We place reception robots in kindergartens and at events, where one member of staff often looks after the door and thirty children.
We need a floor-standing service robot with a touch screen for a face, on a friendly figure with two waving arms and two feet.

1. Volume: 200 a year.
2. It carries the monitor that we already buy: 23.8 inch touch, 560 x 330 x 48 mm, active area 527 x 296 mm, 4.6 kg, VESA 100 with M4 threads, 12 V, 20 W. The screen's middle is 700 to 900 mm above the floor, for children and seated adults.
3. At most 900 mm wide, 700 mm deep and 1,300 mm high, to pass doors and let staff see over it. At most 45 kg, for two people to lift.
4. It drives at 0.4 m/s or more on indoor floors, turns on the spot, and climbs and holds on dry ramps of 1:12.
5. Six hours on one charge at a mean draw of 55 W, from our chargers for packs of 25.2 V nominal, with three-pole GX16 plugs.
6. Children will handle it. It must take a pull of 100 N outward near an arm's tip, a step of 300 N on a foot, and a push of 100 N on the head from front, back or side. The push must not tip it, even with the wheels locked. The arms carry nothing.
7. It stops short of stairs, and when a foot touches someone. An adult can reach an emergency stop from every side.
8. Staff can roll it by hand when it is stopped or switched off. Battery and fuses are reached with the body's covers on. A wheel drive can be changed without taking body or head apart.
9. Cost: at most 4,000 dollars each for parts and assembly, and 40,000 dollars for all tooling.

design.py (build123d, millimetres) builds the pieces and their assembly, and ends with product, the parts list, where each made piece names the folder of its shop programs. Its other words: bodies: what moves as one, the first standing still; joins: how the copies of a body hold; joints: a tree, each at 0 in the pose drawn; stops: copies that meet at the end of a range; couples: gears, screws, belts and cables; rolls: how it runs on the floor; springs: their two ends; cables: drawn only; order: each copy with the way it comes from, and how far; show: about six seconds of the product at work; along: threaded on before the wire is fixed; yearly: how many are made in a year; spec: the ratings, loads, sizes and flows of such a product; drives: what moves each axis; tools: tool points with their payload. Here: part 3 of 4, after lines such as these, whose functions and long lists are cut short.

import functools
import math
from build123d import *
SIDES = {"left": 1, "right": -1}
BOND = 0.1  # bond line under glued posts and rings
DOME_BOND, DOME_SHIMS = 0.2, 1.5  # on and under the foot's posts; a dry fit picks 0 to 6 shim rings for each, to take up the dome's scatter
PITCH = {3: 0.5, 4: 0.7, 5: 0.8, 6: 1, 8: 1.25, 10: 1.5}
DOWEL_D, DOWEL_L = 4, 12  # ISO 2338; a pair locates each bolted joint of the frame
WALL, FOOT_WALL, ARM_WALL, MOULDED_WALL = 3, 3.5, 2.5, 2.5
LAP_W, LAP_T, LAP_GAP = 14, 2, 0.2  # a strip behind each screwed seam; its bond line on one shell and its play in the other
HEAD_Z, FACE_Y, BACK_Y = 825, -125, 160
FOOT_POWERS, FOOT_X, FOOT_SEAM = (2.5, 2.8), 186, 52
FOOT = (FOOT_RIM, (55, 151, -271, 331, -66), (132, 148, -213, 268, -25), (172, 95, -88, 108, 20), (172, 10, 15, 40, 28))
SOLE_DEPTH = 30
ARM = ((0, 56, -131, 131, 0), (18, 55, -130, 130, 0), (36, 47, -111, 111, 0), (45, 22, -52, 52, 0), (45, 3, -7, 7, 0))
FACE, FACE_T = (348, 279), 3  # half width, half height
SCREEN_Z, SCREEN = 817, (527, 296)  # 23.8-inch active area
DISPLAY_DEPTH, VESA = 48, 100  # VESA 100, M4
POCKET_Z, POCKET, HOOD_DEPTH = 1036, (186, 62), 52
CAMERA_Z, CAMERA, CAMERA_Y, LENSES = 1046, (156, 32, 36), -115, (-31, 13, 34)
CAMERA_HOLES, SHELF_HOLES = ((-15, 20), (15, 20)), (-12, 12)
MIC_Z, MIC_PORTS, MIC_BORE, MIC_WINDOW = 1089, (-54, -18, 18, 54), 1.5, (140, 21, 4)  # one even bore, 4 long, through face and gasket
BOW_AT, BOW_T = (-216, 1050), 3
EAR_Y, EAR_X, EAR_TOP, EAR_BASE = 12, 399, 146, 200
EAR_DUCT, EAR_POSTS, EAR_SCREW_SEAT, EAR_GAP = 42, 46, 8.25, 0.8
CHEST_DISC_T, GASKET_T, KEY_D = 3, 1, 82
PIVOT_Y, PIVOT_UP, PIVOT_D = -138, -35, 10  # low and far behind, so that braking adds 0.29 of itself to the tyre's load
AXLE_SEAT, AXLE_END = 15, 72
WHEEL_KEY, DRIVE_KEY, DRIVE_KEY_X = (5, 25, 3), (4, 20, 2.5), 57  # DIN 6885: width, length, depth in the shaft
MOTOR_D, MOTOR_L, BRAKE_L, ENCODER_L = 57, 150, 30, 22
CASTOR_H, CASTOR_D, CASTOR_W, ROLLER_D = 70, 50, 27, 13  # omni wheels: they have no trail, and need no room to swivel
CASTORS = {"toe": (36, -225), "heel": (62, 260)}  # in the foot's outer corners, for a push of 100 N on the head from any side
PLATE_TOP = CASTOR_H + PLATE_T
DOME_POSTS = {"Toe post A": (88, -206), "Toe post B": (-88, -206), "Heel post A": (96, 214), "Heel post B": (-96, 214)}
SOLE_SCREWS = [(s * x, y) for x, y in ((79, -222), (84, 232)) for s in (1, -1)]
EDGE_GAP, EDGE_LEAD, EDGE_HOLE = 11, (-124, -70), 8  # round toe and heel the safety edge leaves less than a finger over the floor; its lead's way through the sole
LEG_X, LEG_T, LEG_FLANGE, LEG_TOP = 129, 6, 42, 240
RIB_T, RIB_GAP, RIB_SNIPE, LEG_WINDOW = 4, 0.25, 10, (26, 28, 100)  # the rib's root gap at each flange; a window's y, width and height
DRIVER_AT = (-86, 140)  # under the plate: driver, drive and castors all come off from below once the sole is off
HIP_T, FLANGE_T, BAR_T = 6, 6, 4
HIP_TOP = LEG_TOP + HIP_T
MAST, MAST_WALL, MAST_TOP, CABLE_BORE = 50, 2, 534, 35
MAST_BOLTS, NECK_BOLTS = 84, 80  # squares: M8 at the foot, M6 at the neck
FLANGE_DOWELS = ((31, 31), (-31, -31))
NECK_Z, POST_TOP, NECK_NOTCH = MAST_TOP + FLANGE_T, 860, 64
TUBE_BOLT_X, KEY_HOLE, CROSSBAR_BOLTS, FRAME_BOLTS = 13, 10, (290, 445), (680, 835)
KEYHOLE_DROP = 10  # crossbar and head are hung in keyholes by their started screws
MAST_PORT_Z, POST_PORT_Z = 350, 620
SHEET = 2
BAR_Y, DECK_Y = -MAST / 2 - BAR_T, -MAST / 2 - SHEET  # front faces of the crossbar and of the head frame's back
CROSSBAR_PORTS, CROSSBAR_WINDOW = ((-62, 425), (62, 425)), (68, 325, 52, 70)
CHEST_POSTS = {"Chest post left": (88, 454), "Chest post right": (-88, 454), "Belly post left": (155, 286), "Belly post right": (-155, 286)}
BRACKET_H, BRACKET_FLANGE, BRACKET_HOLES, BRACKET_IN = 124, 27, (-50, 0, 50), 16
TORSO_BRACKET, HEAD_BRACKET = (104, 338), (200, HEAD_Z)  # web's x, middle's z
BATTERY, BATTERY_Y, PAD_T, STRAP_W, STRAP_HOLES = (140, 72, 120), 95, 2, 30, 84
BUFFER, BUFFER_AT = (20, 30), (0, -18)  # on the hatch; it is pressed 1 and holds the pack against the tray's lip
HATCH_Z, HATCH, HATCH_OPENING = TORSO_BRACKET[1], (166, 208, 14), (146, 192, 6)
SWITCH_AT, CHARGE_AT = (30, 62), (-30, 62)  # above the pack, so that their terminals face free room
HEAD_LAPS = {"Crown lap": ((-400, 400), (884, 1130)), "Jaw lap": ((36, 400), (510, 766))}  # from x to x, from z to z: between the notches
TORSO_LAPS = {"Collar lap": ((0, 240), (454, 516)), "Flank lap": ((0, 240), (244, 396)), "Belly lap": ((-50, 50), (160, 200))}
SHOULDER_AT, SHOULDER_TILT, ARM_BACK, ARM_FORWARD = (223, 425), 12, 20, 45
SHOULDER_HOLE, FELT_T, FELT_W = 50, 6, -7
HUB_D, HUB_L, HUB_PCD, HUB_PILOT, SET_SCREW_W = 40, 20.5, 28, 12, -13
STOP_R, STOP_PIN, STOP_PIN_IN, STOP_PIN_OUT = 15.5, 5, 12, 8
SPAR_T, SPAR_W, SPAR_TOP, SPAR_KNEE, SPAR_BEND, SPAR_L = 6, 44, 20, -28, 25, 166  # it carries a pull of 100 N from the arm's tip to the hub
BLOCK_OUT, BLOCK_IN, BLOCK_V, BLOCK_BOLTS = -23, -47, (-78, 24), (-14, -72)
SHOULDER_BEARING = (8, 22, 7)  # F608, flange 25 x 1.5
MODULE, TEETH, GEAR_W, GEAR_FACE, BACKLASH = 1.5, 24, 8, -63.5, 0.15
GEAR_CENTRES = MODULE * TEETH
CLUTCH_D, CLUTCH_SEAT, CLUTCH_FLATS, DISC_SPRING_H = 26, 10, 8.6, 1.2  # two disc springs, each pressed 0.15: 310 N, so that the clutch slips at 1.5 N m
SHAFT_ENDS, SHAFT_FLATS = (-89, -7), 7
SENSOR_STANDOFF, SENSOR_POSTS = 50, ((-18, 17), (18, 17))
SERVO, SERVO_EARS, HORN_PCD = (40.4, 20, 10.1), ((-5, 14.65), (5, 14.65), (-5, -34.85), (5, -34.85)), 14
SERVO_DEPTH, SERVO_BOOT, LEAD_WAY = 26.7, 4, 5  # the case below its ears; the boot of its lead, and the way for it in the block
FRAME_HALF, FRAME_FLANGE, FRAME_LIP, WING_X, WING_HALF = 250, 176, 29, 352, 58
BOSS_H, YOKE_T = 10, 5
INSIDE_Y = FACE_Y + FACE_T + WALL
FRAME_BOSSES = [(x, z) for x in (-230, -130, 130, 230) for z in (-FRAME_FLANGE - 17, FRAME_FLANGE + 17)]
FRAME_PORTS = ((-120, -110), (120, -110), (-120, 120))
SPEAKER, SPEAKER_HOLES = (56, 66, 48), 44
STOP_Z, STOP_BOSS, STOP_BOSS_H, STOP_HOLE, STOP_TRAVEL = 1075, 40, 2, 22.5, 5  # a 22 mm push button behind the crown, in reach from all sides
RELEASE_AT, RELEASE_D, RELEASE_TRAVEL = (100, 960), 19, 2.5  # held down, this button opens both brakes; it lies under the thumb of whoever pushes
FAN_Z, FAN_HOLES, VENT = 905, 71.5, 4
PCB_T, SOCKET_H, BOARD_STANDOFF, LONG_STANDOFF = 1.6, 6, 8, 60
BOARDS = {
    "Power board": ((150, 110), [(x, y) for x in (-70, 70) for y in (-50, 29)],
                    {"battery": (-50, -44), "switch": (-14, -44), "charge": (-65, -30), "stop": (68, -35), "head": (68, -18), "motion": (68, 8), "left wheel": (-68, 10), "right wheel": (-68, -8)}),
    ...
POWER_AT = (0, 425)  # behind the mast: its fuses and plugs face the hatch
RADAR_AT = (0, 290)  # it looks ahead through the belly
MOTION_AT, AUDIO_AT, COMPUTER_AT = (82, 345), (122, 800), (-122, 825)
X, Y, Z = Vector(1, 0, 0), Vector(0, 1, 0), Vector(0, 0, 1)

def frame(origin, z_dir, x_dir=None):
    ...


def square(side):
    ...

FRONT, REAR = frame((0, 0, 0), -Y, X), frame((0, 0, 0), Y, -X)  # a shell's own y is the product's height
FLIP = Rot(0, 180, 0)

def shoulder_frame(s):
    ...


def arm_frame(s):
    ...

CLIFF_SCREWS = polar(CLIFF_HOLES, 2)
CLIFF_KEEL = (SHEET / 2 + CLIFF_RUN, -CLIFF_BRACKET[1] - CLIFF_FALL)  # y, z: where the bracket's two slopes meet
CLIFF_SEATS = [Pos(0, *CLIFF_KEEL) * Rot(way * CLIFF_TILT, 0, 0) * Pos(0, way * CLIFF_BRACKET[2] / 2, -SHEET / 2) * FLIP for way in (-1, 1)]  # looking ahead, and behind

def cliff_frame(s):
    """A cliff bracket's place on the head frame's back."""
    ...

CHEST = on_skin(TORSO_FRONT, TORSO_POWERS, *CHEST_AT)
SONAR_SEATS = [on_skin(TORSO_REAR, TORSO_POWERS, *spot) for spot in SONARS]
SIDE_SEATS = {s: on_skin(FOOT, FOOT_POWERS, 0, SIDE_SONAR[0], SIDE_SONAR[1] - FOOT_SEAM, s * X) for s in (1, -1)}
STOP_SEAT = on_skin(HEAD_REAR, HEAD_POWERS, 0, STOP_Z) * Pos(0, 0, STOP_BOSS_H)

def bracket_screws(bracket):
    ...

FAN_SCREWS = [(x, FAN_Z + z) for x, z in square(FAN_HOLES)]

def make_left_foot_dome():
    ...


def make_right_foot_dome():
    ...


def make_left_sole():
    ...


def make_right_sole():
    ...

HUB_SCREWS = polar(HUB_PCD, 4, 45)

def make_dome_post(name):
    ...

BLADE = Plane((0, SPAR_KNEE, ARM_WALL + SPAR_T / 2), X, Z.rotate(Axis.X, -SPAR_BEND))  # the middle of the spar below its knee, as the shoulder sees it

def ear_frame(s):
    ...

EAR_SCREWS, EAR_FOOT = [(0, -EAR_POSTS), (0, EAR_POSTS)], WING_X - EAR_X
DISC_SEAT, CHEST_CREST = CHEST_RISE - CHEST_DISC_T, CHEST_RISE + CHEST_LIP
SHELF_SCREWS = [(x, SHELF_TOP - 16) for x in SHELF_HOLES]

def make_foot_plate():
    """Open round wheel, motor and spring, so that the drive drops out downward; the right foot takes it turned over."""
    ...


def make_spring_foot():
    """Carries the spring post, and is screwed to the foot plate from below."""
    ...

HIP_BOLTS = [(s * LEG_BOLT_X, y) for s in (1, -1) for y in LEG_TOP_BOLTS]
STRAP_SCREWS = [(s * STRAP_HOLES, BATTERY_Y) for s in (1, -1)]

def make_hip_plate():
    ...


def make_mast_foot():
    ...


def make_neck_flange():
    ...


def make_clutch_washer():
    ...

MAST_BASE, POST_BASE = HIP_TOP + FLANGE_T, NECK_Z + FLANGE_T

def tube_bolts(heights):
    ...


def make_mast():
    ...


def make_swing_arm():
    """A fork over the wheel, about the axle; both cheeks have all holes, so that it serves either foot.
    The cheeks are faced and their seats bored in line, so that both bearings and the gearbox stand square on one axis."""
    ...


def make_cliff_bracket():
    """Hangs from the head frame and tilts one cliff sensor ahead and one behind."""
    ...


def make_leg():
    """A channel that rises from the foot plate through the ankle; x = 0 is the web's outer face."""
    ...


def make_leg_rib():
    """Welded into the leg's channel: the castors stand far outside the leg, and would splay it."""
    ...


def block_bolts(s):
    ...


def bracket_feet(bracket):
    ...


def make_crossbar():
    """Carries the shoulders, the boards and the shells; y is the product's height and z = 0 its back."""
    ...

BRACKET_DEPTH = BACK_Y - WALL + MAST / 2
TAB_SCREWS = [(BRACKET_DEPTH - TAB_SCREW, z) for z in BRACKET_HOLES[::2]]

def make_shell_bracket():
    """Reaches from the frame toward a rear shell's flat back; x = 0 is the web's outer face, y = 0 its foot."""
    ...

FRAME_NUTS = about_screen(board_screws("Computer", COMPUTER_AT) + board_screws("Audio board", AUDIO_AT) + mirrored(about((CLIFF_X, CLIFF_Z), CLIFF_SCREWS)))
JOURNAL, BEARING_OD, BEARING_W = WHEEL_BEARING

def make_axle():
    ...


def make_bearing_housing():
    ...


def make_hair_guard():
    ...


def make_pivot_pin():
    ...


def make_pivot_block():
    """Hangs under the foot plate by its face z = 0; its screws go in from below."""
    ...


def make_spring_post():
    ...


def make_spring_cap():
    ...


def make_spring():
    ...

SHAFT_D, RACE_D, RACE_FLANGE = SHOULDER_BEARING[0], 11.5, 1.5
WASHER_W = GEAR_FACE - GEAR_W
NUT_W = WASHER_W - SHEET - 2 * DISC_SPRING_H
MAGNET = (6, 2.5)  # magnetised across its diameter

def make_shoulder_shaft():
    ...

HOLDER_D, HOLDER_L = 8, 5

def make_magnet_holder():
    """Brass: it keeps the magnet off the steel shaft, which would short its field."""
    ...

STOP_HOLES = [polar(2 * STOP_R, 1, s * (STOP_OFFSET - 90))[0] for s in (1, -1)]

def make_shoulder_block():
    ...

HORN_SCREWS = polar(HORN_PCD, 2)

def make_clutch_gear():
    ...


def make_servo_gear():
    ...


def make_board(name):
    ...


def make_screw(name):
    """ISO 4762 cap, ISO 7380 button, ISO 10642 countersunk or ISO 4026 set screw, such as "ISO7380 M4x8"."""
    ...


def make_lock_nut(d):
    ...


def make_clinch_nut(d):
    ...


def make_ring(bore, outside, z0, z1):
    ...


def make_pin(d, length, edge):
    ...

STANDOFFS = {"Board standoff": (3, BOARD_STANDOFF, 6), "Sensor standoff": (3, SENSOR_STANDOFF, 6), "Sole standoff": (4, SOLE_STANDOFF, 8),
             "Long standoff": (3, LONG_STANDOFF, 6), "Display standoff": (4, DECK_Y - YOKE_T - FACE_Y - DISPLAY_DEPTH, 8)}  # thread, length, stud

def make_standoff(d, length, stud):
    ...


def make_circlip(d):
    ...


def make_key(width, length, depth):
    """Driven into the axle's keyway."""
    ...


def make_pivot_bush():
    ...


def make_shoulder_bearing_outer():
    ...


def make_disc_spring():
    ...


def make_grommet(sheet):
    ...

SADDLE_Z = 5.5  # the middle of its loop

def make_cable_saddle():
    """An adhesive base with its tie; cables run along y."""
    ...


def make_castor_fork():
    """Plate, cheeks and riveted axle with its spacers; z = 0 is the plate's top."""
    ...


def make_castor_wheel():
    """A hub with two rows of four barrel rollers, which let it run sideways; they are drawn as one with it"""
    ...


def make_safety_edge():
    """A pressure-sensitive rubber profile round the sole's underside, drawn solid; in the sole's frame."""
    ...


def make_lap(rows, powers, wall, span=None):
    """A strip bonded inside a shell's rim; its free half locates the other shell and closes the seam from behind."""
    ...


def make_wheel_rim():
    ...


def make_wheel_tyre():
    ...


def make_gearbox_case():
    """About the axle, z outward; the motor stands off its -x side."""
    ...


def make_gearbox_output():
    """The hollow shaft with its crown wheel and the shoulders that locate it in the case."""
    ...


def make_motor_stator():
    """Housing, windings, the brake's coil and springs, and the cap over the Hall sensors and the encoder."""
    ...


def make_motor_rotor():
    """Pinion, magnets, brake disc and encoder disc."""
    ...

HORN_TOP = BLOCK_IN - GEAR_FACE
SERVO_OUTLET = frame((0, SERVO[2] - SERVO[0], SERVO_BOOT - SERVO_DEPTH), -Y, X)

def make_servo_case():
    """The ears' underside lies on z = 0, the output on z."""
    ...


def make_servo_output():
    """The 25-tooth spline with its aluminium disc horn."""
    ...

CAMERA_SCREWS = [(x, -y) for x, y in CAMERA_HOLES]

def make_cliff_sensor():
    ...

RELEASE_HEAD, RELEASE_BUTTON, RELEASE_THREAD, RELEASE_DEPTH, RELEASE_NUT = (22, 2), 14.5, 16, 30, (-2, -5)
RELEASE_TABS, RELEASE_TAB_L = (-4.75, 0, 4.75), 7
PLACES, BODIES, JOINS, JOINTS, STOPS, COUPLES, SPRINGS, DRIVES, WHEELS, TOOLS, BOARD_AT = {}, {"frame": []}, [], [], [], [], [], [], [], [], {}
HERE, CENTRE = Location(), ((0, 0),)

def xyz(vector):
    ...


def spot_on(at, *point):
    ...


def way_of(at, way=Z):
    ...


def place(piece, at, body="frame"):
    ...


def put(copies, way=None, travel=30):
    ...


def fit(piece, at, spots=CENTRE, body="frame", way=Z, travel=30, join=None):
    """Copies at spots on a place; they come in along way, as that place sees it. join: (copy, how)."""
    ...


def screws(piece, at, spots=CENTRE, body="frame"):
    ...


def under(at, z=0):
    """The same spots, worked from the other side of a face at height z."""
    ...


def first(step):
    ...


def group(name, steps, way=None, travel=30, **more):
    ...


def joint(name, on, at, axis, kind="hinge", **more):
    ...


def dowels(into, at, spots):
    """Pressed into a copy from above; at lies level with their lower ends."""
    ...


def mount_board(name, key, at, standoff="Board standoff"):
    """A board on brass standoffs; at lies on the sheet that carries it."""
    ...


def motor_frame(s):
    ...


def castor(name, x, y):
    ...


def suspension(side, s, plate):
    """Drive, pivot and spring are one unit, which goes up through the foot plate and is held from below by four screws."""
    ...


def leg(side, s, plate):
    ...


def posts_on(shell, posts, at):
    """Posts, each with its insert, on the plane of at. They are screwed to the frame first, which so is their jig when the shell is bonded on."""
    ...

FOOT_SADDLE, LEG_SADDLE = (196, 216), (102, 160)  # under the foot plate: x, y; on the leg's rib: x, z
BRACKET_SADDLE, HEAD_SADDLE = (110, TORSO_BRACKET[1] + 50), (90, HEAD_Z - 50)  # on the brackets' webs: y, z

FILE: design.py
def foot(side, s):
    """The sole goes on before the dome: the dome's lap centres it there, on shims of the seam's width, while the posts' adhesive sets."""
    middle = Pos(s * FOOT_X, 0, 0)
    below, rim = under(middle, CASTOR_H), middle * Pos(0, 0, FOOT_SEAM)
    plate = place("Foot plate", middle * (Pos(0, 0, CASTOR_H) if s > 0 else Pos(0, 0, PLATE_TOP) * FLIP))
    shell, pan = place(f"{side.title()} foot dome", rim), place(f"{side.title()} sole", rim * FLIP)
    steps = [put([plate]), *leg(side, s, plate), fit("Post shims", middle * Pos(0, 0, PLATE_TOP), DOME_POSTS.values()),
             *posts_on(shell, DOME_POSTS.items(), middle * Pos(0, 0, PLATE_TOP + DOME_SHIMS)), screws("Button screw M4x16", *below(DOME_POSTS.values())),
             fit("Cable saddle", frame((s * FOOT_SADDLE[0], FOOT_SADDLE[1], CASTOR_H), -Z, Y), join=(plate, "glue")), *suspension(side, s, plate)]
    for end, (x, y) in CASTORS.items():
        steps += castor(f"{side} {end}", s * (FOOT_X + x), y)
    return [*steps, *mount_board("Wheel driver", f"{side} driver", middle * frame((s * DRIVER_AT[0], DRIVER_AT[1], CASTOR_H), -Z, -s * Y)), fit("Sole standoff", *below(SOLE_SCREWS)),
            *group(f"{side} sole", [put([pan]), fit("Safety edge", rim * FLIP, join=(pan, "glue"))], -Z, 60), screws("Button screw M4x8", *under(rim, -SOLE_DEPTH)(SOLE_SCREWS)),
            *group(f"{side} dome", [put([shell]), fit("Foot lap", rim, way=-Z, join=(shell, "glue"))], Z, 200), fit("Sonar", rim * SIDE_SEATS[s], join=(shell, "snap"))]


def column(name, plates, base, port, pins=()):
    """A tube with its welded flanges, the grommet of its cable port, and each flange's dowels at the heights in pins."""
    lower = fit(plates[0][0], Pos(0, 0, plates[0][1]), way=None)
    pipe = fit(name, Pos(0, 0, base), join=(first(lower), "weld"))
    upper = [fit(plate, Pos(0, 0, z), join=(first(pipe), "weld")) for plate, z in plates[1:]]
    pressed = [dowels(first(plate), Pos(0, 0, z), FLANGE_DOWELS) for plate, z in zip((lower, *upper), pins)]
    return group(name.lower(), [lower, pipe, *upper, *pressed, fit("Grommet", port, join=(first(pipe), "snap"))], Z)


def bracket_frame(bracket, s):
    return Pos(s * bracket[0], -MAST / 2, bracket[1]) * Rot(0, 90 - 90 * s, 0)


def shell_brackets(bracket, screw, saddle):
    steps = []
    for s in SIDES.values():
        sheet = place("Shell bracket", at := bracket_frame(bracket, s))
        nuts = fit("Clinch nut M4", *under(at * Plane.YZ.location, -SHEET)(TAB_SCREWS), join=(sheet, "press"))
        steps += group(sheet.lower(), [put([sheet]), nuts, fit("Cable saddle", frame((s * (bracket[0] - SHEET), *saddle), -s * X, Z), join=(sheet, "glue"))], Y)
    return [*steps, screws(screw, Pos(0, SHEET - MAST / 2, 0) * REAR, bracket_feet(bracket))]


def bracket_tabs(bracket):
    """Set and tightened once the front shell is on."""
    steps = []
    for s in SIDES.values():
        at = bracket_frame(bracket, s)
        tab = place("Bracket tab", at)
        nuts = fit("Clinch nut M4", at * frame((-BRACKET_IN, BRACKET_DEPTH - SHEET, 0), -Y, X), [(0, z) for z in BRACKET_HOLES], join=(tab, "press"))
        steps += [*group(tab.lower(), [put([tab]), nuts], Y), screws("Button screw M4x8", at * frame((SHEET, 0, 0), X, Y), TAB_SCREWS)]
    return steps


def servo_frame(s):
    return shoulder_frame(s) * Pos(0, -GEAR_CENTRES, BLOCK_IN) * FLIP


def shoulder(side, s):
    """No press works through a bearing's balls. The inboard bearing goes onto the bare shaft by its inner ring, and into the block by a fork on its flange;
    a sleeve on both rings then seats the outboard one, with the shaft's end and the block on the anvil."""
    at, arm, motor = shoulder_frame(s), f"{side} shoulder", f"{side} servo"
    inward = lambda w: at * Pos(0, 0, w) * FLIP
    housing, shaft = place("Shoulder block", at), place("Shoulder shaft", at, arm)
    outboard, inboard = ((place("Shoulder bearing outer", seat), place("Shoulder bearing inner", seat, arm)) for seat in (at * Pos(0, 0, BLOCK_OUT), inward(BLOCK_IN)))
    for rings in (outboard, inboard):
        JOINS.extend([[rings[0], housing, "press"], [rings[1], shaft, "press"]])  # the inner ring is a close push fit, located by shaft and hub
    steps = [put([housing]), *group(f"{side} shoulder shaft", [put([shaft]), put(inboard, way_of(at), 50)], way_of(at, -Z), 70), put(outboard, way_of(at))]
    servo = servo_frame(s)
    horn = servo * Rot(0, 0, 180 / TEETH)
    unit = place("Servo case", servo), place("Servo output", horn, motor)
    pinion = fit("Servo gear", horn * Pos(0, 0, HORN_TOP), body=motor)
    gear = fit("Clutch gear", inward(GEAR_FACE), body=arm)
    springs, holder = inward(NUT_W + DISC_SPRING_H), fit("Magnet holder", inward(SHAFT_ENDS[0]), body=arm, join=(shaft, "glue"))
    clutch = [gear, fit("Clutch washer", inward(WASHER_W), body=arm), fit("Disc spring", springs * FLIP, body=arm, way=-Z), fit("Disc spring", springs, body=arm),
              fit("Lock nut M10", inward(NUT_W), body=arm), holder, fit("Magnet", inward(SHAFT_ENDS[0] - HOLDER_L + MAGNET[1]), body=arm, join=(first(holder), "glue"))]
    BOARD_AT[f"{side} angle"] = board = at * Pos(0, SENSOR_POSTS[0][1] - BOARDS["Angle board"][1][0][1], BLOCK_IN - SENSOR_STANDOFF - PCB_T)
    steps += [put(unit, way_of(servo), 40), screws("Button screw M3x8", servo * Pos(0, 0, 2.5), SERVO_EARS), pinion,
              screws("Cap screw M3x12", horn * Pos(0, 0, HORN_TOP + GEAR_W), HORN_SCREWS, motor), *clutch,
              fit("Sensor standoff", inward(BLOCK_IN), SENSOR_POSTS), fit("Angle board", board, way=-Z), screws("Button screw M3x6", *under(board)(BOARDS["Angle board"][1]))]
    joint(arm, "frame", at.position, -s * way_of(at), range=[-ARM_BACK, ARM_FORWARD])
    joint(motor, "frame", servo.position, -s * way_of(at))
    COUPLES.append({"follows": motor, "drive": arm, "ratio": -1, "between": [first(pinion), first(gear)]})
    DRIVES.append({"joint": arm, "by": list(unit), "rated": 0.7, "peak": 1.5, "speed": 60})  # the servo stalls at 2 N m, but the clutch slips first
    return [*group(f"{side} shoulder unit", steps, Y, 60), screws("Cap screw M5x12", BAR, block_bolts(s))], housing


def flipper(side, s, housing):
    at, arm = shoulder_frame(s), f"{side} shoulder"
    pin_down = at * Rot(0, 0, 90 - 90 * s)
    hub = place("Arm hub", pin_down, arm)
    pin = fit("Stop pin", pin_down * Pos(0, 0, -HUB_L - STOP_PIN_OUT), [STOP_HOLES[s < 0]], arm, -Z, join=(hub, "press"))
    inner = place("Arm inner half", arm_frame(s) * FLIP, arm)
    outer = fit("Arm outer half", arm_frame(s), body=arm, join=(inner, "glue"))
    shoe = place("Spar shoe", arm_frame(s), arm)
    JOINS.extend([shoe, half, "glue"] for half in (inner, first(outer)))
    steps = [put([hub]), pin, fit("Felt ring", at * Pos(0, 0, FELT_W), body=arm, join=(hub, "glue")), put([inner], way_of(at)),
             *group(f"{side} spar", [put([place("Arm spar", at, arm)]), put([shoe], way_of(at * BLADE.location, -Y))], way_of(arm_frame(s)), 60),
             screws("Button screw M4x16", at * Pos(0, 0, ARM_WALL + SPAR_T), HUB_SCREWS, arm), outer]
    STOPS.extend({"joint": arm, "at": angle, "between": [first(pin), housing]} for angle in (-ARM_BACK, ARM_FORWARD))
    TOOLS.append({"on": first(outer), "at": xyz(spot_on(arm_frame(s), 0, ARM[0][2])), "payload_kg": 0})
    return [*group(f"{side} arm", steps, way_of(at), 40), screws("Set screw M5x16", at * frame((s * (SHAFT_FLATS / 2 + 16), 0, SET_SCREW_W), s * X, Y), body=arm)]


def laps(shell, spans):
    """A strip that doesn't cross the middle serves the other side turned over."""
    return [fit(name, half, way=way, join=(shell, "glue")) for name, (xs, _) in spans.items() for half, way in ((FRONT, -Z), (REAR, Z))[:1 + (xs[0] >= 0)]]


def hatch():
    at = REAR * Pos(0, HATCH_Z, BACK_Y)
    lid, switch, socket = place("Hatch", at), at * Pos(*SWITCH_AT, SHEET), at * Pos(*CHARGE_AT)
    rocker = place("Main switch body", switch), place("Main switch rocker", switch, "main switch")
    JOINS.append([rocker[0], lid, "snap"])
    joint("main switch", "frame", switch.position, way_of(switch, -X), range=[0, 20], holds_by=list(rocker))
    steps = [put([lid]), put(rocker, Y), fit("Charge socket", socket, way=-Z), fit("Charge socket nut", socket * Pos(0, 0, SHEET)),
             fit("Battery buffer", *under(at)([BUFFER_AT])), screws("Button screw M4x8", at * Pos(0, 0, SHEET), [BUFFER_AT])]
    return [*group("hatch", steps, Y, 60), screws("Button screw M4x10", REAR * Pos(0, 0, BACK_Y + SHEET), [p for p in bracket_screws(TORSO_BRACKET) if p[1] == HATCH_Z])]


BAR, DECK, BACK = FRONT * Pos(0, 0, -BAR_Y), FRONT * Pos(0, 0, -DECK_Y), REAR * Pos(0, 0, BACK_Y)  # the fronts of crossbar and head frame; the flat of the rear shells
DECK_REAR, MAST_REAR = REAR * Pos(0, 0, -MAST / 2), REAR * Pos(0, 0, MAST / 2)


def hung(name, steps, screw, heights, travel):
    """A group with its screws started; their heads go through a tube's keyholes, it drops home, and they are tightened through the rear wall."""
    return group(name, [*steps, screws(screw, DECK_REAR * Pos(0, 0, MAST_WALL), tube_bolts(heights))], path=[[0, 0, KEYHOLE_DROP], [0, -travel, 0]])

def torso(front):
    hip = Pos(0, 0, HIP_TOP)
    steps = [fit("Hip plate", Pos(0, 0, LEG_TOP)), screws("Cap screw M6x16", hip, HIP_BOLTS),
             *column("Mast", (("Mast foot", HIP_TOP), ("Neck flange", MAST_TOP)), MAST_BASE, FRONT * Pos(0, MAST_PORT_Z, MAST / 2), (LEG_TOP, MAST_TOP)),
             screws("Cap screw M8x25", Pos(0, 0, MAST_BASE), square(MAST_BOLTS)), fit("Lock nut M8", *under(HERE, LEG_TOP)(square(MAST_BOLTS)), travel=16)]
    bar = place("Crossbar", BAR * Pos(0, 0, -BAR_T))
    shoulders = {side: shoulder(side, s) for side, s in SIDES.items()}
    loaded = [put([bar]), fit("Clinch nut M5", BAR, tube_bolts(CROSSBAR_BOLTS), join=(bar, "press")), fit("Clinch nut M4", BAR, bracket_feet(TORSO_BRACKET), join=(bar, "press")),
              fit("Crossbar grommet", BAR, CROSSBAR_PORTS, join=(bar, "snap")), *shell_brackets(TORSO_BRACKET, "Button screw M4x10", BRACKET_SADDLE),
              *[step for unit, _ in shoulders.values() for step in unit], *mount_board("Motion board", "motion", BAR * Pos(*MOTION_AT)),
              *mount_board("Radar", "radar", BAR * Pos(*RADAR_AT), "Long standoff"), *posts_on(front, CHEST_POSTS.items(), BAR), screws("Button screw M4x10", DECK_REAR, CHEST_POSTS.values())]
    steps += hung("crossbar", loaded, "Cap screw M5x10", CROSSBAR_BOLTS, 220) + mount_board("Power board", "power", DECK_REAR * Pos(*POWER_AT), "Long standoff")
    pack = hip * Pos(0, BATTERY_Y, SHEET)
    hoop = place("Battery strap", pack)
    seats = [Pos(0, 0, BATTERY[2]), *[frame((s * BATTERY[0] / 2, 0, BATTERY[2] / 2), s * X, Z) for s in (1, -1)]]
    pads = [fit("Battery pad", pack * seat, way=-Z, travel=10, join=(hoop, "glue")) for seat in seats]
    steps += [fit("Battery tray", hip * Pos(0, BATTERY_Y), way=Y, travel=120), *group("hoop", [put([hoop]), *pads], Y, 120),
              screws("Button screw M4x10", hip * Pos(0, 0, 2 * SHEET), STRAP_SCREWS)]
    return steps, {side: housing for side, (_, housing) in shoulders.items()}


def torso_covers(front, housings):
    """Shells, arms, battery and hatch go on last, and come off with head and feet in place."""
    chest = FRONT * CHEST
    badge = fit("Chest ring", chest, join=(front, "glue"))
    disc = fit("Chest disc", chest * Pos(0, 0, DISC_SEAT), way=None, join=(first(badge), "glue"))
    BOARD_AT["key"] = chest * Pos(0, 0, DISC_SEAT) * FLIP
    key = group("chest key", [disc, fit("Key board", BOARD_AT["key"], join=(first(disc), "glue"))], way_of(chest))
    steps = group("torso front", [put([front]), *laps(front, TORSO_LAPS), badge, *key], -Y, 230) + bracket_tabs(TORSO_BRACKET)
    for side, s in SIDES.items():
        steps += flipper(side, s, housings[side])
    rear = place("Torso rear shell", REAR)
    steps += group("torso rear", [put([rear]), *[fit("Sonar", REAR * seat, join=(rear, "snap")) for seat in SONAR_SEATS]], Y, 200)
    return [*steps, screws("Button screw M4x8", BACK, [p for p in bracket_screws(TORSO_BRACKET) if p[1] != HATCH_Z]),
            fit("Battery", Pos(0, BATTERY_Y, HIP_TOP + SHEET), way=Y, travel=120), *hatch()]


FACE_AT = FRONT * Pos(0, 0, -FACE_Y)
REBATE, INSIDE = FACE_AT * Pos(0, 0, -FACE_T), REAR * Pos(0, 0, INSIDE_Y)
FAN_AT = FRONT * Pos(0, FAN_Z, WALL - BACK_Y)
ANTENNAS = ((-314, 900), (314, 900))


def wing_frame(s):
    return ear_frame(s) * Pos(0, 0, WING_X - EAR_X)


def cliff_sensors(at):
    bracket = place("Cliff bracket", at)
    steps = [put([bracket]), *[fit("Clinch nut M3", *under(at * seat, -SHEET)(CLIFF_SCREWS), travel=10, join=(bracket, "press")) for seat in CLIFF_SEATS]]
    for seat in CLIFF_SEATS:
        steps += [fit("Cliff sensor", at * seat), screws("Button screw M3x6", at * seat * Pos(0, 0, 2), CLIFF_SCREWS)]
    return [*group(bracket.lower(), steps, Y), screws("Button screw M3x6", at * REAR * Pos(0, 0, SHEET), CLIFF_SCREWS)]


def head_chassis():
    at = DECK * Pos(0, SCREEN_Z)
    pan = place("Head frame", at * Pos(0, 0, -SHEET))
    yoke = place("Head yoke", at)
    steps = [put([pan]), fit("Clinch nut M3", at, FRAME_NUTS, join=(pan, "press")), fit("Clinch nut M4", DECK, bracket_feet(HEAD_BRACKET), join=(pan, "press")),
             fit("Grommet", at, FRAME_PORTS, join=(pan, "snap"))]
    for wing in map(wing_frame, SIDES.values()):
        steps += [fit("Clinch nut M4", *under(wing, -SHEET)(EAR_SCREWS), join=(pan, "press")),
                  fit("Speaker box", wing * Pos(0, 0, -SHEET), way=-Z), screws("Button screw M3x6", wing, square(SPEAKER_HOLES))]
    for s in SIDES.values():
        steps += cliff_sensors(cliff_frame(s))
    glass = FACE_AT * Pos(0, SCREEN_Z)
    monitor = [put([place("Display", glass), place("Screen", glass * Pos(0, 0, -3))]), fit("Display standoff", *under(glass, -DISPLAY_DEPTH)(square(VESA)))]
    for name, key, (x, z) in (("Computer", "computer", COMPUTER_AT), ("Audio board", "audio", AUDIO_AT)):
        steps += mount_board(name, key, DECK_REAR * Pos(-x, z))
    steps += group("yoke", [put([yoke]), fit("Clinch nut M5", DECK * Pos(0, 0, YOKE_T), tube_bolts(FRAME_BOLTS), join=(yoke, "press"))], -Y, 100)
    return [*steps, *shell_brackets(HEAD_BRACKET, "Button screw M4x8", HEAD_SADDLE), *group("display", monitor, -Y, 110), screws("Button screw M4x12", DECK_REAR * Pos(0, SCREEN_Z), square(VESA))]


def sensor_pocket(shell):
    at, shelf = REBATE * Pos(0, POCKET_Z), Pos(0, CAMERA_Y, CAMERA_Z - CAMERA[1] / 2)
    hood = place("Sensor hood", at)
    JOINS.append([hood, shell, "glue"])
    bracket = fit("Camera bracket", shelf, way=None)
    nuts = fit("Clinch nut M3", at * Pos(0, 0, 3 + SHEET - HOOD_DEPTH), SHELF_SCREWS, travel=8, join=(first(bracket), "press"))
    camera = [bracket, nuts, fit("Depth camera", FRONT * Pos(0, CAMERA_Z, -CAMERA_Y), way=Y), screws("Button screw M3x6", *under(shelf, -SHEET)(CAMERA_HOLES))]
    steps = [put([hood]), *group("camera", camera, -Y, 60), screws("Button screw M3x8", *under(at, -HOOD_DEPTH)(SHELF_SCREWS))]
    return [*group("hood", steps, Y), fit("Sensor window", at, join=(hood, "glue"))]


def stop_button():
    at = REAR * STOP_SEAT
    unit = place("Stop button body", at), place("Stop button head", at, "stop button")
    joint("stop button", "frame", at.position, way_of(at, -Z), "slide", range=[0, STOP_TRAVEL], holds_by=list(unit))
    return [put(unit, way_of(at)), fit("Stop button nut", at * Pos(0, 0, -WALL) * FLIP), fit("Stop button contacts", at, way=-Z)]


def brake_release():
    at = BACK * Pos(*RELEASE_AT)
    unit = place("Release body", at), place("Release button", at, "brake release")
    joint("brake release", "frame", at.position, -Y, "slide", range=[0, RELEASE_TRAVEL])
    return [put(unit, Y, 45), fit("Release nut", at * Pos(0, 0, -WALL - RELEASE_NUT[0]), way=-Z, travel=40)]


def head():
    steps = [*column("Head post", (("Head flange", NECK_Z),), POST_BASE, MAST_REAR * Pos(0, POST_PORT_Z)), screws("Cap screw M6x12", Pos(0, 0, POST_BASE), square(NECK_BOLTS))]
    front, lips = place("Head front shell", FRONT), FRONT * Pos(0, SCREEN_Z, -INSIDE_Y - BOSS_H)
    panel = fit("Face panel", REBATE * Pos(0, HEAD_Z), join=(front, "glue"))
    gasket = fit("Microphone gasket", INSIDE * Pos(0, MIC_Z, -WALL), join=(first(panel), "glue"))  # on the face itself, lined up by pins through its ports
    BOARD_AT["microphone"] = INSIDE * Pos(0, MIC_Z, GASKET_T - WALL)
    chassis = [*head_chassis(), *posts_on(front, [("Frame boss", spot) for spot in FRAME_BOSSES], lips), screws("Button screw M4x8", *under(lips, -SHEET)(FRAME_BOSSES))]
    face = [put([front]), *laps(front, HEAD_LAPS), panel,
            gasket, fit("Microphone board", BOARD_AT["microphone"], join=(first(gasket), "glue")), fit("Antenna", INSIDE, ANTENNAS, join=(front, "glue")),
            fit("Bezel", REBATE * Pos(0, SCREEN_Z), join=(front, "glue")), *sensor_pocket(front), *group("head chassis", chassis, Y, 150)]
    steps += hung("head front", face, "Cap screw M5x12", FRAME_BOLTS, 260) + bracket_tabs(HEAD_BRACKET)
    fan = place("Fan frame", FAN_AT), place("Fan rotor", FAN_AT, "fan")
    joint("fan", "frame", FAN_AT.position, Y)  # turned by its own motor, and no axis of the controller
    nuts = [put([place("Lock nut M4", FAN_AT * Pos(x, y, 4))], way_of(FAN_AT, Vector(x, y)), 15) for x, y in square(FAN_HOLES)]
    back = [put([place("Head rear shell", REAR)]), put(fan, -Y), *nuts, screws("Button screw M4x12", BACK, FAN_SCREWS), *stop_button(), *brake_release()]
    steps += [*group("head rear", back, path=[[0, 9, 0], [0, 0, 10], [0, 180, 0]]), screws("Button screw M4x8", BACK, bracket_screws(HEAD_BRACKET))]
    for s in SIDES.values():
        steps += [fit("Ear", ear_frame(s) * Rot(0, 0, 90 - 90 * s), travel=60), fit("Countersunk screw M4x16", wing_frame(s) * Pos(0, 0, EAR_SCREW_SEAT), EAR_SCREWS, travel=60)]
    return [*steps, fit("Bow sign", FACE_AT * Pos(*BOW_AT, BOND), join=(first(panel), "glue"))]


def order():
    feet = [*group("left foot", foot("left", 1)), *group("right foot", foot("right", -1), -X, 100)]
    front = place("Torso front shell", FRONT)
    trunk, housings = torso(front)
    return [*feet, *trunk, *head(), *torso_covers(front, housings)]


ORDER = order()


# Cables. An end or a passage is (body, point, direction); a plain point lies on the frame.


def socket(key, board, name):
    (x, y), at = BOARDS[board][2][name], BOARD_AT[key]
    return lead(at, (x, y, -SOCKET_H), -Z) if board == "Angle board" else lead(at, (x, y, PCB_T + SOCKET_H), Z)


def lead(at, point, way, body="frame"):
    return body, spot_on(at, *point), way_of(at, way)


def past(point, way):
    return "frame", Vector(point), Vector(way)


def cable(d, colour, start, *stations):
    """Both ends give the way out of their socket."""
    *between, (body, point, way) = stations
    stations = [start, *[p if isinstance(p[0], str) else ("frame", Vector(p), None) for p in between], (body, point, -way)]
    through = [[body, xyz(point), xyz((way or stations[k + 1][1] - stations[k - 1][1]).normalized())] for k, (body, point, way) in enumerate(stations)]
    return {"d": d, "finish": f"{colour} plastic", "through": through}


def power(name):
    return socket("power", "Power board", name)


def motion(name):
    return socket("motion", "Motion board", name)


def audio(name):
    return socket("audio", "Audio board", name)


def computer(x, y, z, way):
    return lead(BOARD_AT["computer"], (x, y, z), way)


def port(s, x, z):
    """Forward through the crossbar's grommet on side s, so far from its middle."""
    return past((s * CROSSBAR_PORTS[1][0] + x, BAR_Y, CROSSBAR_PORTS[1][1] + z), -Y)


def from_power(name, x, z):
    """From a socket at the power board's edge, round that edge and forward through the crossbar."""
    start = power(name)
    s = math.copysign(1, start[1].X)
    return start, past(start[1] + (s * 15.5, 18, 0), s * X), past(start[1] + (s * 31, 0, 0), -Y), port(s, s * x, z)


def foot_cables(side, s):
    def driver(name, way, drop=17):
        """A socket of the driver, and the bend under it toward way."""
        end = socket(f"{side} driver", "Wheel driver", name)
        return end, past(end[1] + (way - Z) * drop, way)

    def up_the_leg(name, lane):
        """From the driver round the foot plate's inner edge, and up through the leg's saddle."""
        return *driver(name, -Y), past((s * 70, 1.5 * lane + 16, CASTOR_H - 6), Z - Y), past((s * (LEG_SADDLE[0] - lane), -RIB_T / 2 - SADDLE_Z, LEG_SADDLE[1]), Z)

    def reverse(stations):
        return [(body, point, -way) for body, point, way in stations[:0:-1]] + [stations[0]]

    x, ahead, behind = LEG_X - 17, *(cliff_frame(s) * seat for seat in CLIFF_SEATS)
    feed = *from_power(f"{side} wheel", -1.5, s * 5), past((20 + 50 * s, -105, 390), (s - 1, 0, -1.5))
    cables = [cable(d, colour, *start, past((s * (x + shift), -72, 250), -Z), *reverse(up_the_leg(name, lane)))
              for d, colour, start, name, shift, lane in ((5, "red", feed, "power", -12, 0.2), (4, "black", (motion(f"{side} bus"), *[past((20, -70, 276), -X)] * (s < 0)), "bus", 0, -4.8))]
    mast = (past((s * 66, -6, 212), -s * X), past((s * 4, 10, HIP_TOP), Z), past((s * 4, 10, POST_PORT_Z - 22), Z), past((s * 4, MAST / 2, POST_PORT_Z - 7), Y),
            past((s * 40, 50, POST_PORT_Z - 18), s * X))
    cables += [cable(3, "grey", *up_the_leg("cliff", 5), *mast, lead(behind, (s * 7, 0, 8), s * X)),
               cable(3, "grey", lead(behind, (-s * 7, 0, 8), -s * X), lead(cliff_frame(s), (s * 26, CLIFF_KEEL[0], CLIFF_KEEL[1] + 8), -Y), lead(ahead, (-s * 7, 0, 8), -s * X))]
    for d, name, lane, across in ((6, "motor", 3.8, 7), (3, "brake", -1, 0), (4, "encoder", -4.8, -6)):
        end = spot_on(motor_frame(s), 0, 0, MOTOR_L) + (s * across, 0, -14)
        cables.append(cable(d, "black", *driver(name, Y, 8 + 2 * d), past((s * FOOT_SADDLE[0], FOOT_SADDLE[1] + lane, CASTOR_H - SADDLE_Z), s * X), (f"{side} suspension", end, Y)))
    sonar = lead(Pos(s * FOOT_X, 0, FOOT_SEAM) * SIDE_SEATS[s], (0, 0, -18), -Z)
    cables.append(cable(3, "grey", *driver("sonar", Y, 22), past((s * 150, 216, 34), s * X), past((s * 260, 206, 36), s * X), past(sonar[1] + (-s * 14, 2, -22), Z), sonar))
    hole = Vector(s * (FOOT_X + EDGE_LEAD[0]), EDGE_LEAD[1], FOOT_SEAM - SOLE_DEPTH + WALL)
    loop = past((s * 118, -130, 34), -Y), past((s * 96, -170, 38), -s * X), past(hole + (0, -16, 16), Y)  # it lets the sole be laid aside
    return [*cables, cable(3, "grey", *driver("edge", -Y, 22), *loop, past(hole, -Z), past(hole + (-s * 12.5, 0, -10), s * X))]


def shoulder_cables(side, s):
    return [cable(3, "orange", lead(servo_frame(s) * SERVO_OUTLET, (0, 0, SERVO_BOOT), Z), past((s * 200, 4, 322), -s * X), past((s * TORSO_BRACKET[0], 18, 335), -s * X),
                  past((s * 54, 12, 390), Z), port(s, -s * 7, 0), (40 + s * 45, -78, 405), motion(f"{side} servo")),
            cable(3, "grey", socket(f"{side} angle", "Angle board", "lead"), port(s, s * 8, 2), (s * 62, -82, 412), motion(f"{side} angle"))]


def sonar_cables():
    """Each plugs into its sonar, behind a loop that lets the rear shell stand off by a hand's length."""
    cables = []
    for k, seat in enumerate(SONAR_SEATS[::-1]):
        end = lead(REAR * seat, (0, 0, -18), -Z)
        s, x = math.copysign(1, end[1].X), 128 + 14 * (k in (0, 3))
        cables.append(cable(3, "grey", motion(f"sonar {k + 1}"), past((0, -74 - 5 * k, 268), -X) if s < 0 else (x, -80, 290), past((s * x, BAR_Y, 260), Y), past((s * x, 34, 310), Z), past((s * x, 54, 410), Y),
                            past((s * x, 74, 340), -Z), end))
    return cables


def neck_cable(d, colour, below, x, *above):
    """Up the mast, x from its middle."""
    return cable(d, colour, *below, past((x, -40, MAST_PORT_Z), Y), past((x, -MAST / 2, MAST_PORT_Z), Y), past((x, 0, MAST_PORT_Z + 30), Z), past((x, 0, POST_PORT_Z - 30), Z),
                 past((x, MAST / 2, POST_PORT_Z), Y), *above)


def frame_port(k):
    return past((FRAME_PORTS[k][0], DECK_Y, SCREEN_Z + FRAME_PORTS[k][1]), -Y)


def display_socket(x, z):
    return lead(FACE_AT, (x, SCREEN_Z + z, -DISPLAY_DEPTH), -Z)


def all_cables():
    panel = BACK * Pos(0, HATCH_Z, SHEET)

    def tied(s):
        """The hatch's leads are tied to a bracket, behind a loop that lets the hatch be laid aside."""
        return past((s * 45, 92, 435), Z), past((s * 65, 114, 458), Y), past((s * 88, 138, 420), -Z), past((s * (TORSO_BRACKET[0] - SHEET - SADDLE_Z), *BRACKET_SADDLE), -Y)

    def head_loop(s):
        """The leads to the head's rear shell are tied to a bracket, behind a loop of 500 that lets the shell stand 350 off."""
        return past((s * (HEAD_BRACKET[0] - SHEET - SADDLE_Z), *HEAD_SADDLE), Y), past((s * 150, 125, 860), Z), past((s * 240, 95, 970), Z), past((s * 120, 60, 1010), -s * X)

    return [cable(6, "red", past((50, BATTERY_Y + 26, HIP_TOP + SHEET + BATTERY[2]), Z), past((50, BATTERY_Y + 4, 390), -Y), power("battery")),
            cable(5, "red", lead(panel * Pos(*SWITCH_AT), (0, 3.5, -25), -Z), *tied(-1), past((-50, 82, 384), X), power("switch")),
            cable(4, "red", lead(panel * Pos(*CHARGE_AT), (0, -3.8, -14), -Z), *tied(1), power("charge")),
            cable(4, "red", *from_power("motion", 1, 7), past((-10, -92, 385), (1, 0, -1)), motion("power")),
            cable(3, "grey", motion("key"), past((20, -122, 356), -X), past((-45, -128, 385), Z), past((20, -122, 418), X), socket("key", "Key board", "lead")),  # its loop reaches the shell before that goes on
            cable(3, "grey", motion("radar"), past((48, -112, 325), (-1, 0, -1.5)), socket("radar", "Radar", "lead")),
            *[c for side, s in SIDES.items() for c in foot_cables(side, s) + shoulder_cables(side, s)], *sonar_cables(),
            neck_cable(5, "red", (*from_power("head", 0, 0), past((-30, -76, 388), (1, 0, -1.2))), 0, (50, 55, 690), audio("neck power")),
            neck_cable(4, "black", (motion("head"), past((19, -60, 357), (-2, 0, -1))), 6, (70, 55, 690), audio("neck data")),
            neck_cable(4.5, "yellow", (*from_power("stop", 2, -7), past((-36, -70, 382), (1, 0, -1.2))), -6, (-110, 55, 700), *head_loop(-1), lead(REAR * STOP_SEAT, (0, 0, -47), -Z)),
            cable(3, "yellow", lead(REAR * STOP_SEAT, (10, 0, -38), X), lead(BACK * Pos(*RELEASE_AT), (0, 24, -58), -Y), lead(BACK * Pos(*RELEASE_AT), (RELEASE_TABS[-1], 0, -RELEASE_DEPTH - RELEASE_TAB_L), -Z)),
            cable(4, "red", audio("display"), (138, 22, 735), frame_port(1), display_socket(120, -88)),
            cable(4, "red", audio("computer"), past((0, 48, 790), -X), computer(46, -30, 9, Z)),
            cable(4, "black", audio("signals"), past((0, 48, 812), -X), computer(46, -5, 9, Z)),
            cable(3, "red", audio("fan"), past((140, 62, 805), (1, 1, -1)), *head_loop(1), past((84, 110, 945), (0, 1, -2)), lead(FAN_AT, (40, 0, 12), X)),
            *[cable(3, "white", audio(f"{side} speaker"), *[(0, 62, 835)] * (s < 0), past((s * HEAD_BRACKET[0], 40, 830), s * X), lead(wing_frame(s), (0, 0, -SHEET - SPEAKER[2]), -Z)) for side, s in SIDES.items()],
            cable(5, "black", computer(-9, -73, 7, -Y), past((-116, -7, 728), -Z), frame_port(0), display_socket(-120, -88)),
            cable(4, "black", computer(0, 67, 8, Z), past((-121, 10, 914), Z), frame_port(2), display_socket(-120, 88)),
            cable(4, "black", computer(-12, 67, 8, Z), (-80, 20, 1000), past((-50, -60, CAMERA_Z), -Y), lead(FRONT, (-50, CAMERA_Z, -CAMERA_Y - CAMERA[2]), -Z)),
            cable(3, "grey", computer(-24, 67, 8, Z), (-50, 30, 1020), socket("microphone", "Microphone board", "lead")),
            *[cable(1.2, "black", computer(12 + 12 * k, 67, 8, Z), *[(0, 40, 950)] * (x > 0), (0.85 * x, 0, 930), lead(INSIDE, (-x, z, 1), Z)) for k, (x, z) in enumerate(ANTENNAS[::-1])]]


# Parts list

WHITE, BLACK, ZINC, BARE = "#f4f5f2 paint", "black plastic", "zinc steel", "aluminium"
MADE = {("ABS", WHITE): ("Head front shell", "Head rear shell", "Torso front shell", "Torso rear shell", "Left foot dome", "Right foot dome", "Left sole", "Right sole",
                         "Arm outer half", "Arm inner half", "Ear"),
        ("ABS", "#f4f5f2 plastic"): (*DOME_POSTS, *CHEST_POSTS, "Frame boss", "Spar shoe"),
        ("ABS", "#c4c8cc paint"): ("Chest ring",), ("ABS", BLACK): ("Sensor hood",), ("ABS", "#e8332c plastic"): ("Bow sign",),
        ("PC", "#0b1418 plastic"): ("Face panel",), ("acrylic", "clear"): ("Sensor window",), ("acrylic", "#e6e9ea plastic"): ("Chest disc",),
        ("foam", "black"): ("Microphone gasket",), ("felt", "white"): ("Felt ring", "Battery pad"),
        ("aluminium 5052-H32", BARE): ("Bezel", "Camera bracket", "Head frame", "Head yoke", "Crossbar", "Shell bracket", "Bracket tab", "Leg", "Leg rib", "Arm spar", "Battery tray", "Battery strap", "Cliff bracket"),
        ("aluminium 5052-H32", WHITE): ("Hatch",),
        ("aluminium 6061-T6", BARE): ("Bearing housing", "Pivot block", "Spring cap", "Shoulder block", "Arm hub", "Foot plate", "Spring foot", "Hip plate"),
        ("mild steel S235", "dark grey paint"): ("Mast", "Mast foot", "Neck flange", "Head post", "Head flange"),
        ("mild steel S235", ZINC): ("Swing arm",), ("stainless steel 304", "stainless steel"): ("Clutch washer",),
        ("steel C45", "blackened steel"): ("Axle", "Pivot pin", "Spring post"), ("alloy steel 42CrMo4", "blackened steel"): ("Shoulder shaft",), ("spring steel", ZINC): ("Wheel spring",),
        ("acetal (POM)", "white plastic"): ("Hair guard", "Clutch gear"), ("brass C360", "brass"): ("Servo gear", "Magnet holder"),
        ("FR4", "green"): [name for name in BOARDS if name not in ("Computer", "Radar")]}
NORMS = {"Cap screw": "ISO4762", "Button screw": "ISO7380", "Countersunk screw": "ISO10642", "Set screw": "ISO4026", "Lock nut": "ISO10511", "Clinch nut": "CLINCH"}


def norm(name):
    kind, size = name.rsplit(" ", 1)
    return f"{NORMS[kind]} {size}"


def threads(d, spots, z0, z1, male=False, pitch=None):
    return [{"male": male, "d": d, "pitch": pitch or PITCH[d], "from": [x, y, z0], "to": [x, y, z1]} for x, y in spots]


def made_pieces():
    pieces = {name: {"folder": name.lower().replace(" ", "_"), "material": material, "finish": finish} for (material, finish), names in MADE.items() for name in names}
    pieces["Shoulder shaft"]["threads"] = threads(CLUTCH_SEAT, CENTRE, SHAFT_ENDS[0], WASHER_W - SHEET, True)
    return pieces


def bought(name, material, finish, grams, **more):
    return {"bought": name, "material": material, "finish": finish, "grams": grams, **more}


def bought_pieces():
    gearmotor = "brushless servo motor 24 V 60 W 3.8 A 3000 rpm with a spring-applied brake of 0.16 N m, on a 50:1 right-angle gearbox, 80 mm face, 12 mm hollow shaft"
    wheel, caster = "drive wheel 150 x 36, rubber on aluminium, 15 mm keyed bore", "omni-wheel castor, double row, 50 x 27 with polyurethane rollers, in a rigid steel fork, 70 high, holes 46 x 24, for 30 kg"
    servo, fan = "metal-geared servo 40 x 20, 12 V 1.5 A, 250:1, 2 N m, 270 degrees, with disc horn", "axial fan 80 x 80 x 25, 12 V, 64 m3/h"
    monitor, race = "open-frame touch monitor 23.8 inch, 12 V 20 W, VESA 100", "flanged ball bearing F608-2RS, 8 x 22 x 7"
    stop, switch = "latching emergency stop button for a 22.5 hole, mushroom head 40, two NC contacts 10 A", "snap-in rocker switch for a 23 hole, 20 A 30 V DC"
    charge, release = "charge socket GX16, 3 poles, 7 A", "panel push button 19 mm, momentary, flush, 5 A"
    camera_threads = [{"male": False, "d": 3, "pitch": PITCH[3], "from": [x, -CAMERA[1] / 2, z], "to": [x, 6 - CAMERA[1] / 2, z]} for x, z in CAMERA_SCREWS]
    return {
        **{name: {"bought": norm(name)} for name in PLACES if name.rsplit(" ", 1)[0] in NORMS},
        **{name: {"bought": f"brass hexagon spacer M{d}, {length} long, with a stud of {stud}", "material": "brass", "finish": "brass",
                  "threads": threads(d, CENTRE, -stud, 0, True) + threads(d, CENTRE, length, length - 2 * d)} for name, (d, length, stud) in STANDOFFS.items()},
        "Insert M4": {"bought": "INSERT M4x8"}, "Magnet": {"bought": "MAGNET 6x2.5"}, "Stop pin": bought("hardened dowel pin ISO 8734, 5 m6 x 20", "steel", "steel", 3.1),
        "Dowel pin": {"bought": f"ISO2338 {DOWEL_D}x{DOWEL_L}"}, "Wheel bearing outer": {"bought": "BEARING 6001"}, "Wheel bearing inner": {"bought": "BEARING 6001"},
        "Shoulder bearing outer": bought(race, "steel", "steel", 9), "Shoulder bearing inner": bought(race, "steel", "steel", 4),
        "Axle circlip": bought("shaft circlip DIN 471 15 x 1, groove 14.3 x 1.1", "spring steel", "blackened steel", 0.7, flexible=True),
        "Pin circlip": bought("shaft circlip DIN 471 10 x 1, groove 9.6 x 1.1", "spring steel", "blackened steel", 0.4, flexible=True),
        "Wheel key": bought("parallel key DIN6885 A 5 x 5 x 25, steel C45", "steel", "steel", 4.7), "Drive key": bought("parallel key DIN6885 A 4 x 4 x 20, steel C45", "steel", "steel", 2.4),
        "Pivot bush": bought("flanged plain bush 10 x 12 x 10, flange 18, plastic", "acetal (POM)", "grey plastic", 0.7),
        "Disc spring": bought("disc spring DIN 2093 B, 20 x 10.2 x 0.8, 748 N", "spring steel", "blackened steel", 1.5),
        **{name: bought(f"open rubber grommet, 30 hole, 24 bore, for {sheet} mm sheet", "rubber", "black rubber", 4, flexible=True) for name, sheet in (("Grommet", SHEET), ("Crossbar grommet", BAR_T))},
        "Post shims": {"bought": "three shim rings DIN 988, 5 x 10 x 0.5, as one pack", "material": "steel", "finish": "steel"},
        "Cable saddle": bought("self-adhesive cable saddle 19 x 19 with its tie", "PA6", "white plastic", 1),
        "Battery buffer": bought("rubber buffer 20 x 30 with an M4 steel socket", "rubber", "black rubber", 14, threads=threads(4, CENTRE, 0, 8)),
        "Castor fork": bought(caster, "steel", ZINC, 82), "Castor wheel": bought(caster, "acetal (POM)", "dark grey plastic", 45),
        "Safety edge": bought("pressure-sensitive safety edge, hollow EPDM profile 7 x 13 with a solid lip, self-adhesive, made up as a ring of 1470 with its lead and an 8k2 end resistor, the lip trimmed by up to 3 along the flanks", "rubber EPDM", "black rubber", 90),
        **{name: {"bought": f"ABS edging strip {LAP_W} x {LAP_T} from the roll, cut to length for the {name.lower()}", "material": "ABS", "finish": "#f4f5f2 plastic"} for name in (*HEAD_LAPS, *TORSO_LAPS, "Foot lap")},
        "Wheel rim": bought(wheel, "aluminium", BARE, 320), "Wheel tyre": bought(wheel, "rubber", "black rubber", 230),
        "Gearbox case": bought(gearmotor, "aluminium", BARE, 750), "Gearbox output": bought(gearmotor, "steel", "steel", 300),
        "Motor stator": bought(gearmotor, "steel", "black paint", 930), "Motor rotor": bought(gearmotor, "steel", "steel", 265),
        "Servo case": bought(servo, "PA6", BLACK, 58), "Servo output": bought(servo, "aluminium", BARE, 5, threads=threads(3, HORN_SCREWS, HORN_TOP, 12.5)),
        "Battery": bought("lithium-ion pack 25.2 V 15 Ah, 20 A, with protection board, thermistor and XT60 socket", "PVC", "blue plastic", 2500),
        "Display": bought(monitor, "steel", "#0b1418 paint", 3700, threads=threads(4, square(VESA), -DISPLAY_DEPTH, 10 - DISPLAY_DEPTH)), "Screen": bought(monitor, "glass", "#2f7d70 plastic", 900),
        "Depth camera": bought("USB depth camera, colour and infrared, 5 V 2.5 W", "ABS", BLACK, 300, threads=camera_threads),
        "Computer": bought("Android single-board computer 102 x 146 with heat sink, 12 V 10 W", "FR4", "green plastic", 180),
        "Speaker box": bought("boxed loudspeaker 8 ohm 5 W, 56 x 66 x 48, with brass inserts", "ABS", BLACK, 220, threads=threads(3, square(SPEAKER_HOLES), 0, -6)),
        "Radar": bought("60 GHz radar module 72 x 24, 5 V 1.2 W, 120 degree field, I2C at 3.3 V; it works through a plastic wall", "FR4", "green plastic", 8),
        "Antenna": bought("self-adhesive flexible Wi-Fi antenna 15 x 60", "PET", BLACK, 1),
        "Fan frame": bought(fan, "PBT-GF30", BLACK, 43.5), "Fan rotor": bought(fan, "PBT-GF30", "dark grey plastic", 30),
        "Cliff sensor": bought("infrared time-of-flight distance sensor 5 V 0.1 W, 3 to 200 cm, 3 degree beam, 100 readings a second, with a 3.3 V signal", "ABS", BLACK, 4), "Sonar": bought("ultrasonic sensor 18 mm, snap-in, 5 V 0.1 W, with a 3.3 V signal and a socket at its back", "ABS", "white plastic", 12),
        "Stop button body": bought(stop, "PA6", BLACK, 14, threads=threads(22, CENTRE, -13, -0.5, True, 1.5)), "Stop button head": bought(stop, "PA6", "red plastic", 14),
        "Stop button nut": bought(stop, "PA6", "grey plastic", 4, threads=threads(22, CENTRE, 0, 6, pitch=1.5)), "Stop button contacts": bought(stop, "PA6", "grey plastic", 28),
        "Release body": bought(release, "stainless steel 304", "stainless steel", 21.6, threads=threads(RELEASE_D, CENTRE, 0, -RELEASE_THREAD, True, 1)),
        "Release button": bought(release, "stainless steel 304", "stainless steel", 3.6), "Release nut": bought(release, "nickel brass", "nickel", 4.2, threads=threads(RELEASE_D, CENTRE, *RELEASE_NUT, pitch=1)),
        "Main switch body": bought(switch, "PA6", BLACK, 6), "Main switch rocker": bought(switch, "PC", BLACK, 2.5),
        "Charge socket": bought(charge, "zinc", "chrome", 9, threads=threads(16, CENTRE, 0, 11.5, True, 1)),
        "Charge socket nut": bought(charge, "brass", "chrome", 1.5, threads=threads(16, CENTRE, 0, 2, pitch=1))}


def copies(name, piece):
    return [at * piece for at in PLACES[name]]


if __name__ == "__main__":
    assembly = Compound(children=[
        *copies("Foot plate", make_foot_plate()),  # Foot plate
        *copies("Cable saddle", make_cable_saddle()),  # Cable saddle
        *copies("Castor fork", make_castor_fork()),  # Castor fork
        *copies("Castor wheel", make_castor_wheel()),  # Castor wheel
        *copies("Spring foot", make_spring_foot()),  # Spring foot
        *copies("Cap screw M5x16", make_screw("ISO4762 M5x16")),  # Cap screw M5x16
        *copies("Cliff sensor", make_cliff_sensor()),  # Cliff sensor
        *copies("Cliff bracket", make_cliff_bracket()),  # Cliff bracket
        *copies("Dowel pin", make_pin(DOWEL_D, DOWEL_L, 0.4)),  # Dowel pin
        *copies("Cap screw M6x20", make_screw("ISO4762 M6x20")),  # Cap screw M6x20
        *copies("Button screw M3x6", make_screw("ISO7380 M3x6")),  # Button screw M3x6
        *copies("Pivot block", make_pivot_block()),  # Pivot block
        *copies("Pivot bush", make_pivot_bush()),  # Pivot bush
        *copies("Spring post", make_spring_post()),  # Spring post
        *copies("Swing arm", make_swing_arm()),  # Swing arm
        *copies("Wheel rim", make_wheel_rim()),  # Wheel rim
        *copies("Wheel tyre", make_wheel_tyre()),  # Wheel tyre
        *copies("Axle", make_axle()),  # Axle
        *copies("Wheel key", make_key(*WHEEL_KEY)),  # Wheel key
        *copies("Axle circlip", make_circlip(AXLE_SEAT)),  # Axle circlip
        *copies("Bearing housing", make_bearing_housing()),  # Bearing housing
        *copies("Wheel bearing outer", make_ring(17.3, BEARING_OD, 0, BEARING_W)),  # Wheel bearing outer
        *copies("Wheel bearing inner", make_ring(JOURNAL, 17.1, 0, BEARING_W)),  # Wheel bearing inner
        *copies("Hair guard", make_hair_guard()),  # Hair guard
        *copies("Countersunk screw M4x8", make_screw("ISO10642 M4x8")),  # Countersunk screw M4x8
        *copies("Drive key", make_key(*DRIVE_KEY)),  # Drive key
        *copies("Gearbox case", make_gearbox_case()),  # Gearbox case
        *copies("Gearbox output", make_gearbox_output()),  # Gearbox output
        *copies("Motor stator", make_motor_stator()),  # Motor stator
        *copies("Motor rotor", make_motor_rotor()),  # Motor rotor
        *copies("Cap screw M5x65", make_screw("ISO4762 M5x65")),  # Cap screw M5x65
        *copies("Pivot pin", make_pivot_pin()),  # Pivot pin
        *copies("Pin circlip", make_circlip(PIVOT_D)),  # Pin circlip
        *copies("Wheel spring", make_spring()),  # Wheel spring
        *copies("Spring cap", make_spring_cap()),  # Spring cap
        *copies("Cap screw M6x12", make_screw("ISO4762 M6x12")),  # Cap screw M6x12
        *copies("Leg", make_leg()),  # Leg
        *copies("Leg rib", make_leg_rib()),  # Leg rib
        *copies("Clinch nut M6", make_clinch_nut(6)),  # Clinch nut M6
        *copies("Board standoff", make_standoff(*STANDOFFS["Board standoff"])),  # Board standoff
        *copies("Wheel driver", make_board("Wheel driver")),  # Wheel driver

        *copies("Cap screw M6x16", make_screw("ISO4762 M6x16")),  # Cap screw M6x16
        *copies("Left foot dome", make_left_foot_dome()),  # Left foot dome
        *copies("Toe post A", make_dome_post("Toe post A")),  # Toe post A
        *copies("Insert M4", make_ring(4, 5, -8, 0)),  # Insert M4
        *copies("Post shims", make_ring(5, 10, 0, DOME_SHIMS)),  # Post shims
        *copies("Toe post B", make_dome_post("Toe post B")),  # Toe post B
        *copies("Heel post A", make_dome_post("Heel post A")),  # Heel post A
        *copies("Heel post B", make_dome_post("Heel post B")),  # Heel post B
        *copies("Sole standoff", make_standoff(*STANDOFFS["Sole standoff"])),  # Sole standoff
        *copies("Left sole", make_left_sole()),  # Left sole
        *copies("Button screw M4x8", make_screw("ISO7380 M4x8")),  # Button screw M4x8
        *copies("Right foot dome", make_right_foot_dome()),  # Right foot dome
        *copies("Right sole", make_right_sole()),  # Right sole
        *copies("Safety edge", make_safety_edge()),  # Safety edge
        *copies("Foot lap", make_lap(FOOT, FOOT_POWERS, FOOT_WALL)),  # Foot lap
        *copies("Hip plate", make_hip_plate()),  # Hip plate
        *copies("Mast foot", make_mast_foot()),  # Mast foot
        *copies("Mast", make_mast()),  # Mast
        *copies("Neck flange", make_neck_flange()),  # Neck flange
        *copies("Grommet", make_grommet(SHEET)),  # Grommet
        *copies("Cap screw M8x25", make_screw("ISO4762 M8x25")),  # Cap screw M8x25
        *copies("Lock nut M8", make_lock_nut(8)),  # Lock nut M8
        *copies("Crossbar", make_crossbar()),  # Crossbar
        *copies("Shoulder block", make_shoulder_block()),  # Shoulder block
        *copies("Shoulder shaft", make_shoulder_shaft()),  # Shoulder shaft
        *copies("Shoulder bearing outer", make_shoulder_bearing_outer()),  # Shoulder bearing outer
        *copies("Shoulder bearing inner", make_ring(SHAFT_D, 12.4, RACE_FLANGE - SHOULDER_BEARING[2], RACE_FLANGE)),  # Shoulder bearing inner
        *copies("Servo case", make_servo_case()),  # Servo case
        *copies("Servo output", make_servo_output()),  # Servo output
        *copies("Servo gear", make_servo_gear()),  # Servo gear
        *copies("Clutch gear", make_clutch_gear()),  # Clutch gear
        *copies("Magnet holder", make_magnet_holder()),  # Magnet holder
        *copies("Clutch washer", make_clutch_washer()),  # Clutch washer
        *copies("Disc spring", make_disc_spring()),  # Disc spring
        *copies("Lock nut M10", make_lock_nut(10)),  # Lock nut M10
        *copies("Magnet", make_pin(*MAGNET, 0.15)),  # Magnet
        *copies("Button screw M3x8", make_screw("ISO7380 M3x8")),  # Button screw M3x8
        *copies("Cap screw M3x12", make_screw("ISO4762 M3x12")),  # Cap screw M3x12
        *copies("Sensor standoff", make_standoff(*STANDOFFS["Sensor standoff"])),  # Sensor standoff
        *copies("Angle board", make_board("Angle board")),  # Angle board
        *copies("Cap screw M5x12", make_screw("ISO4762 M5x12")),  # Cap screw M5x12
        *copies("Clinch nut M5", make_clinch_nut(5)),  # Clinch nut M5
        *copies("Clinch nut M4", make_clinch_nut(4)),  # Clinch nut M4
        *copies("Crossbar grommet", make_grommet(BAR_T)),  # Crossbar grommet
        *copies("Shell bracket", make_shell_bracket()),  # Shell bracket
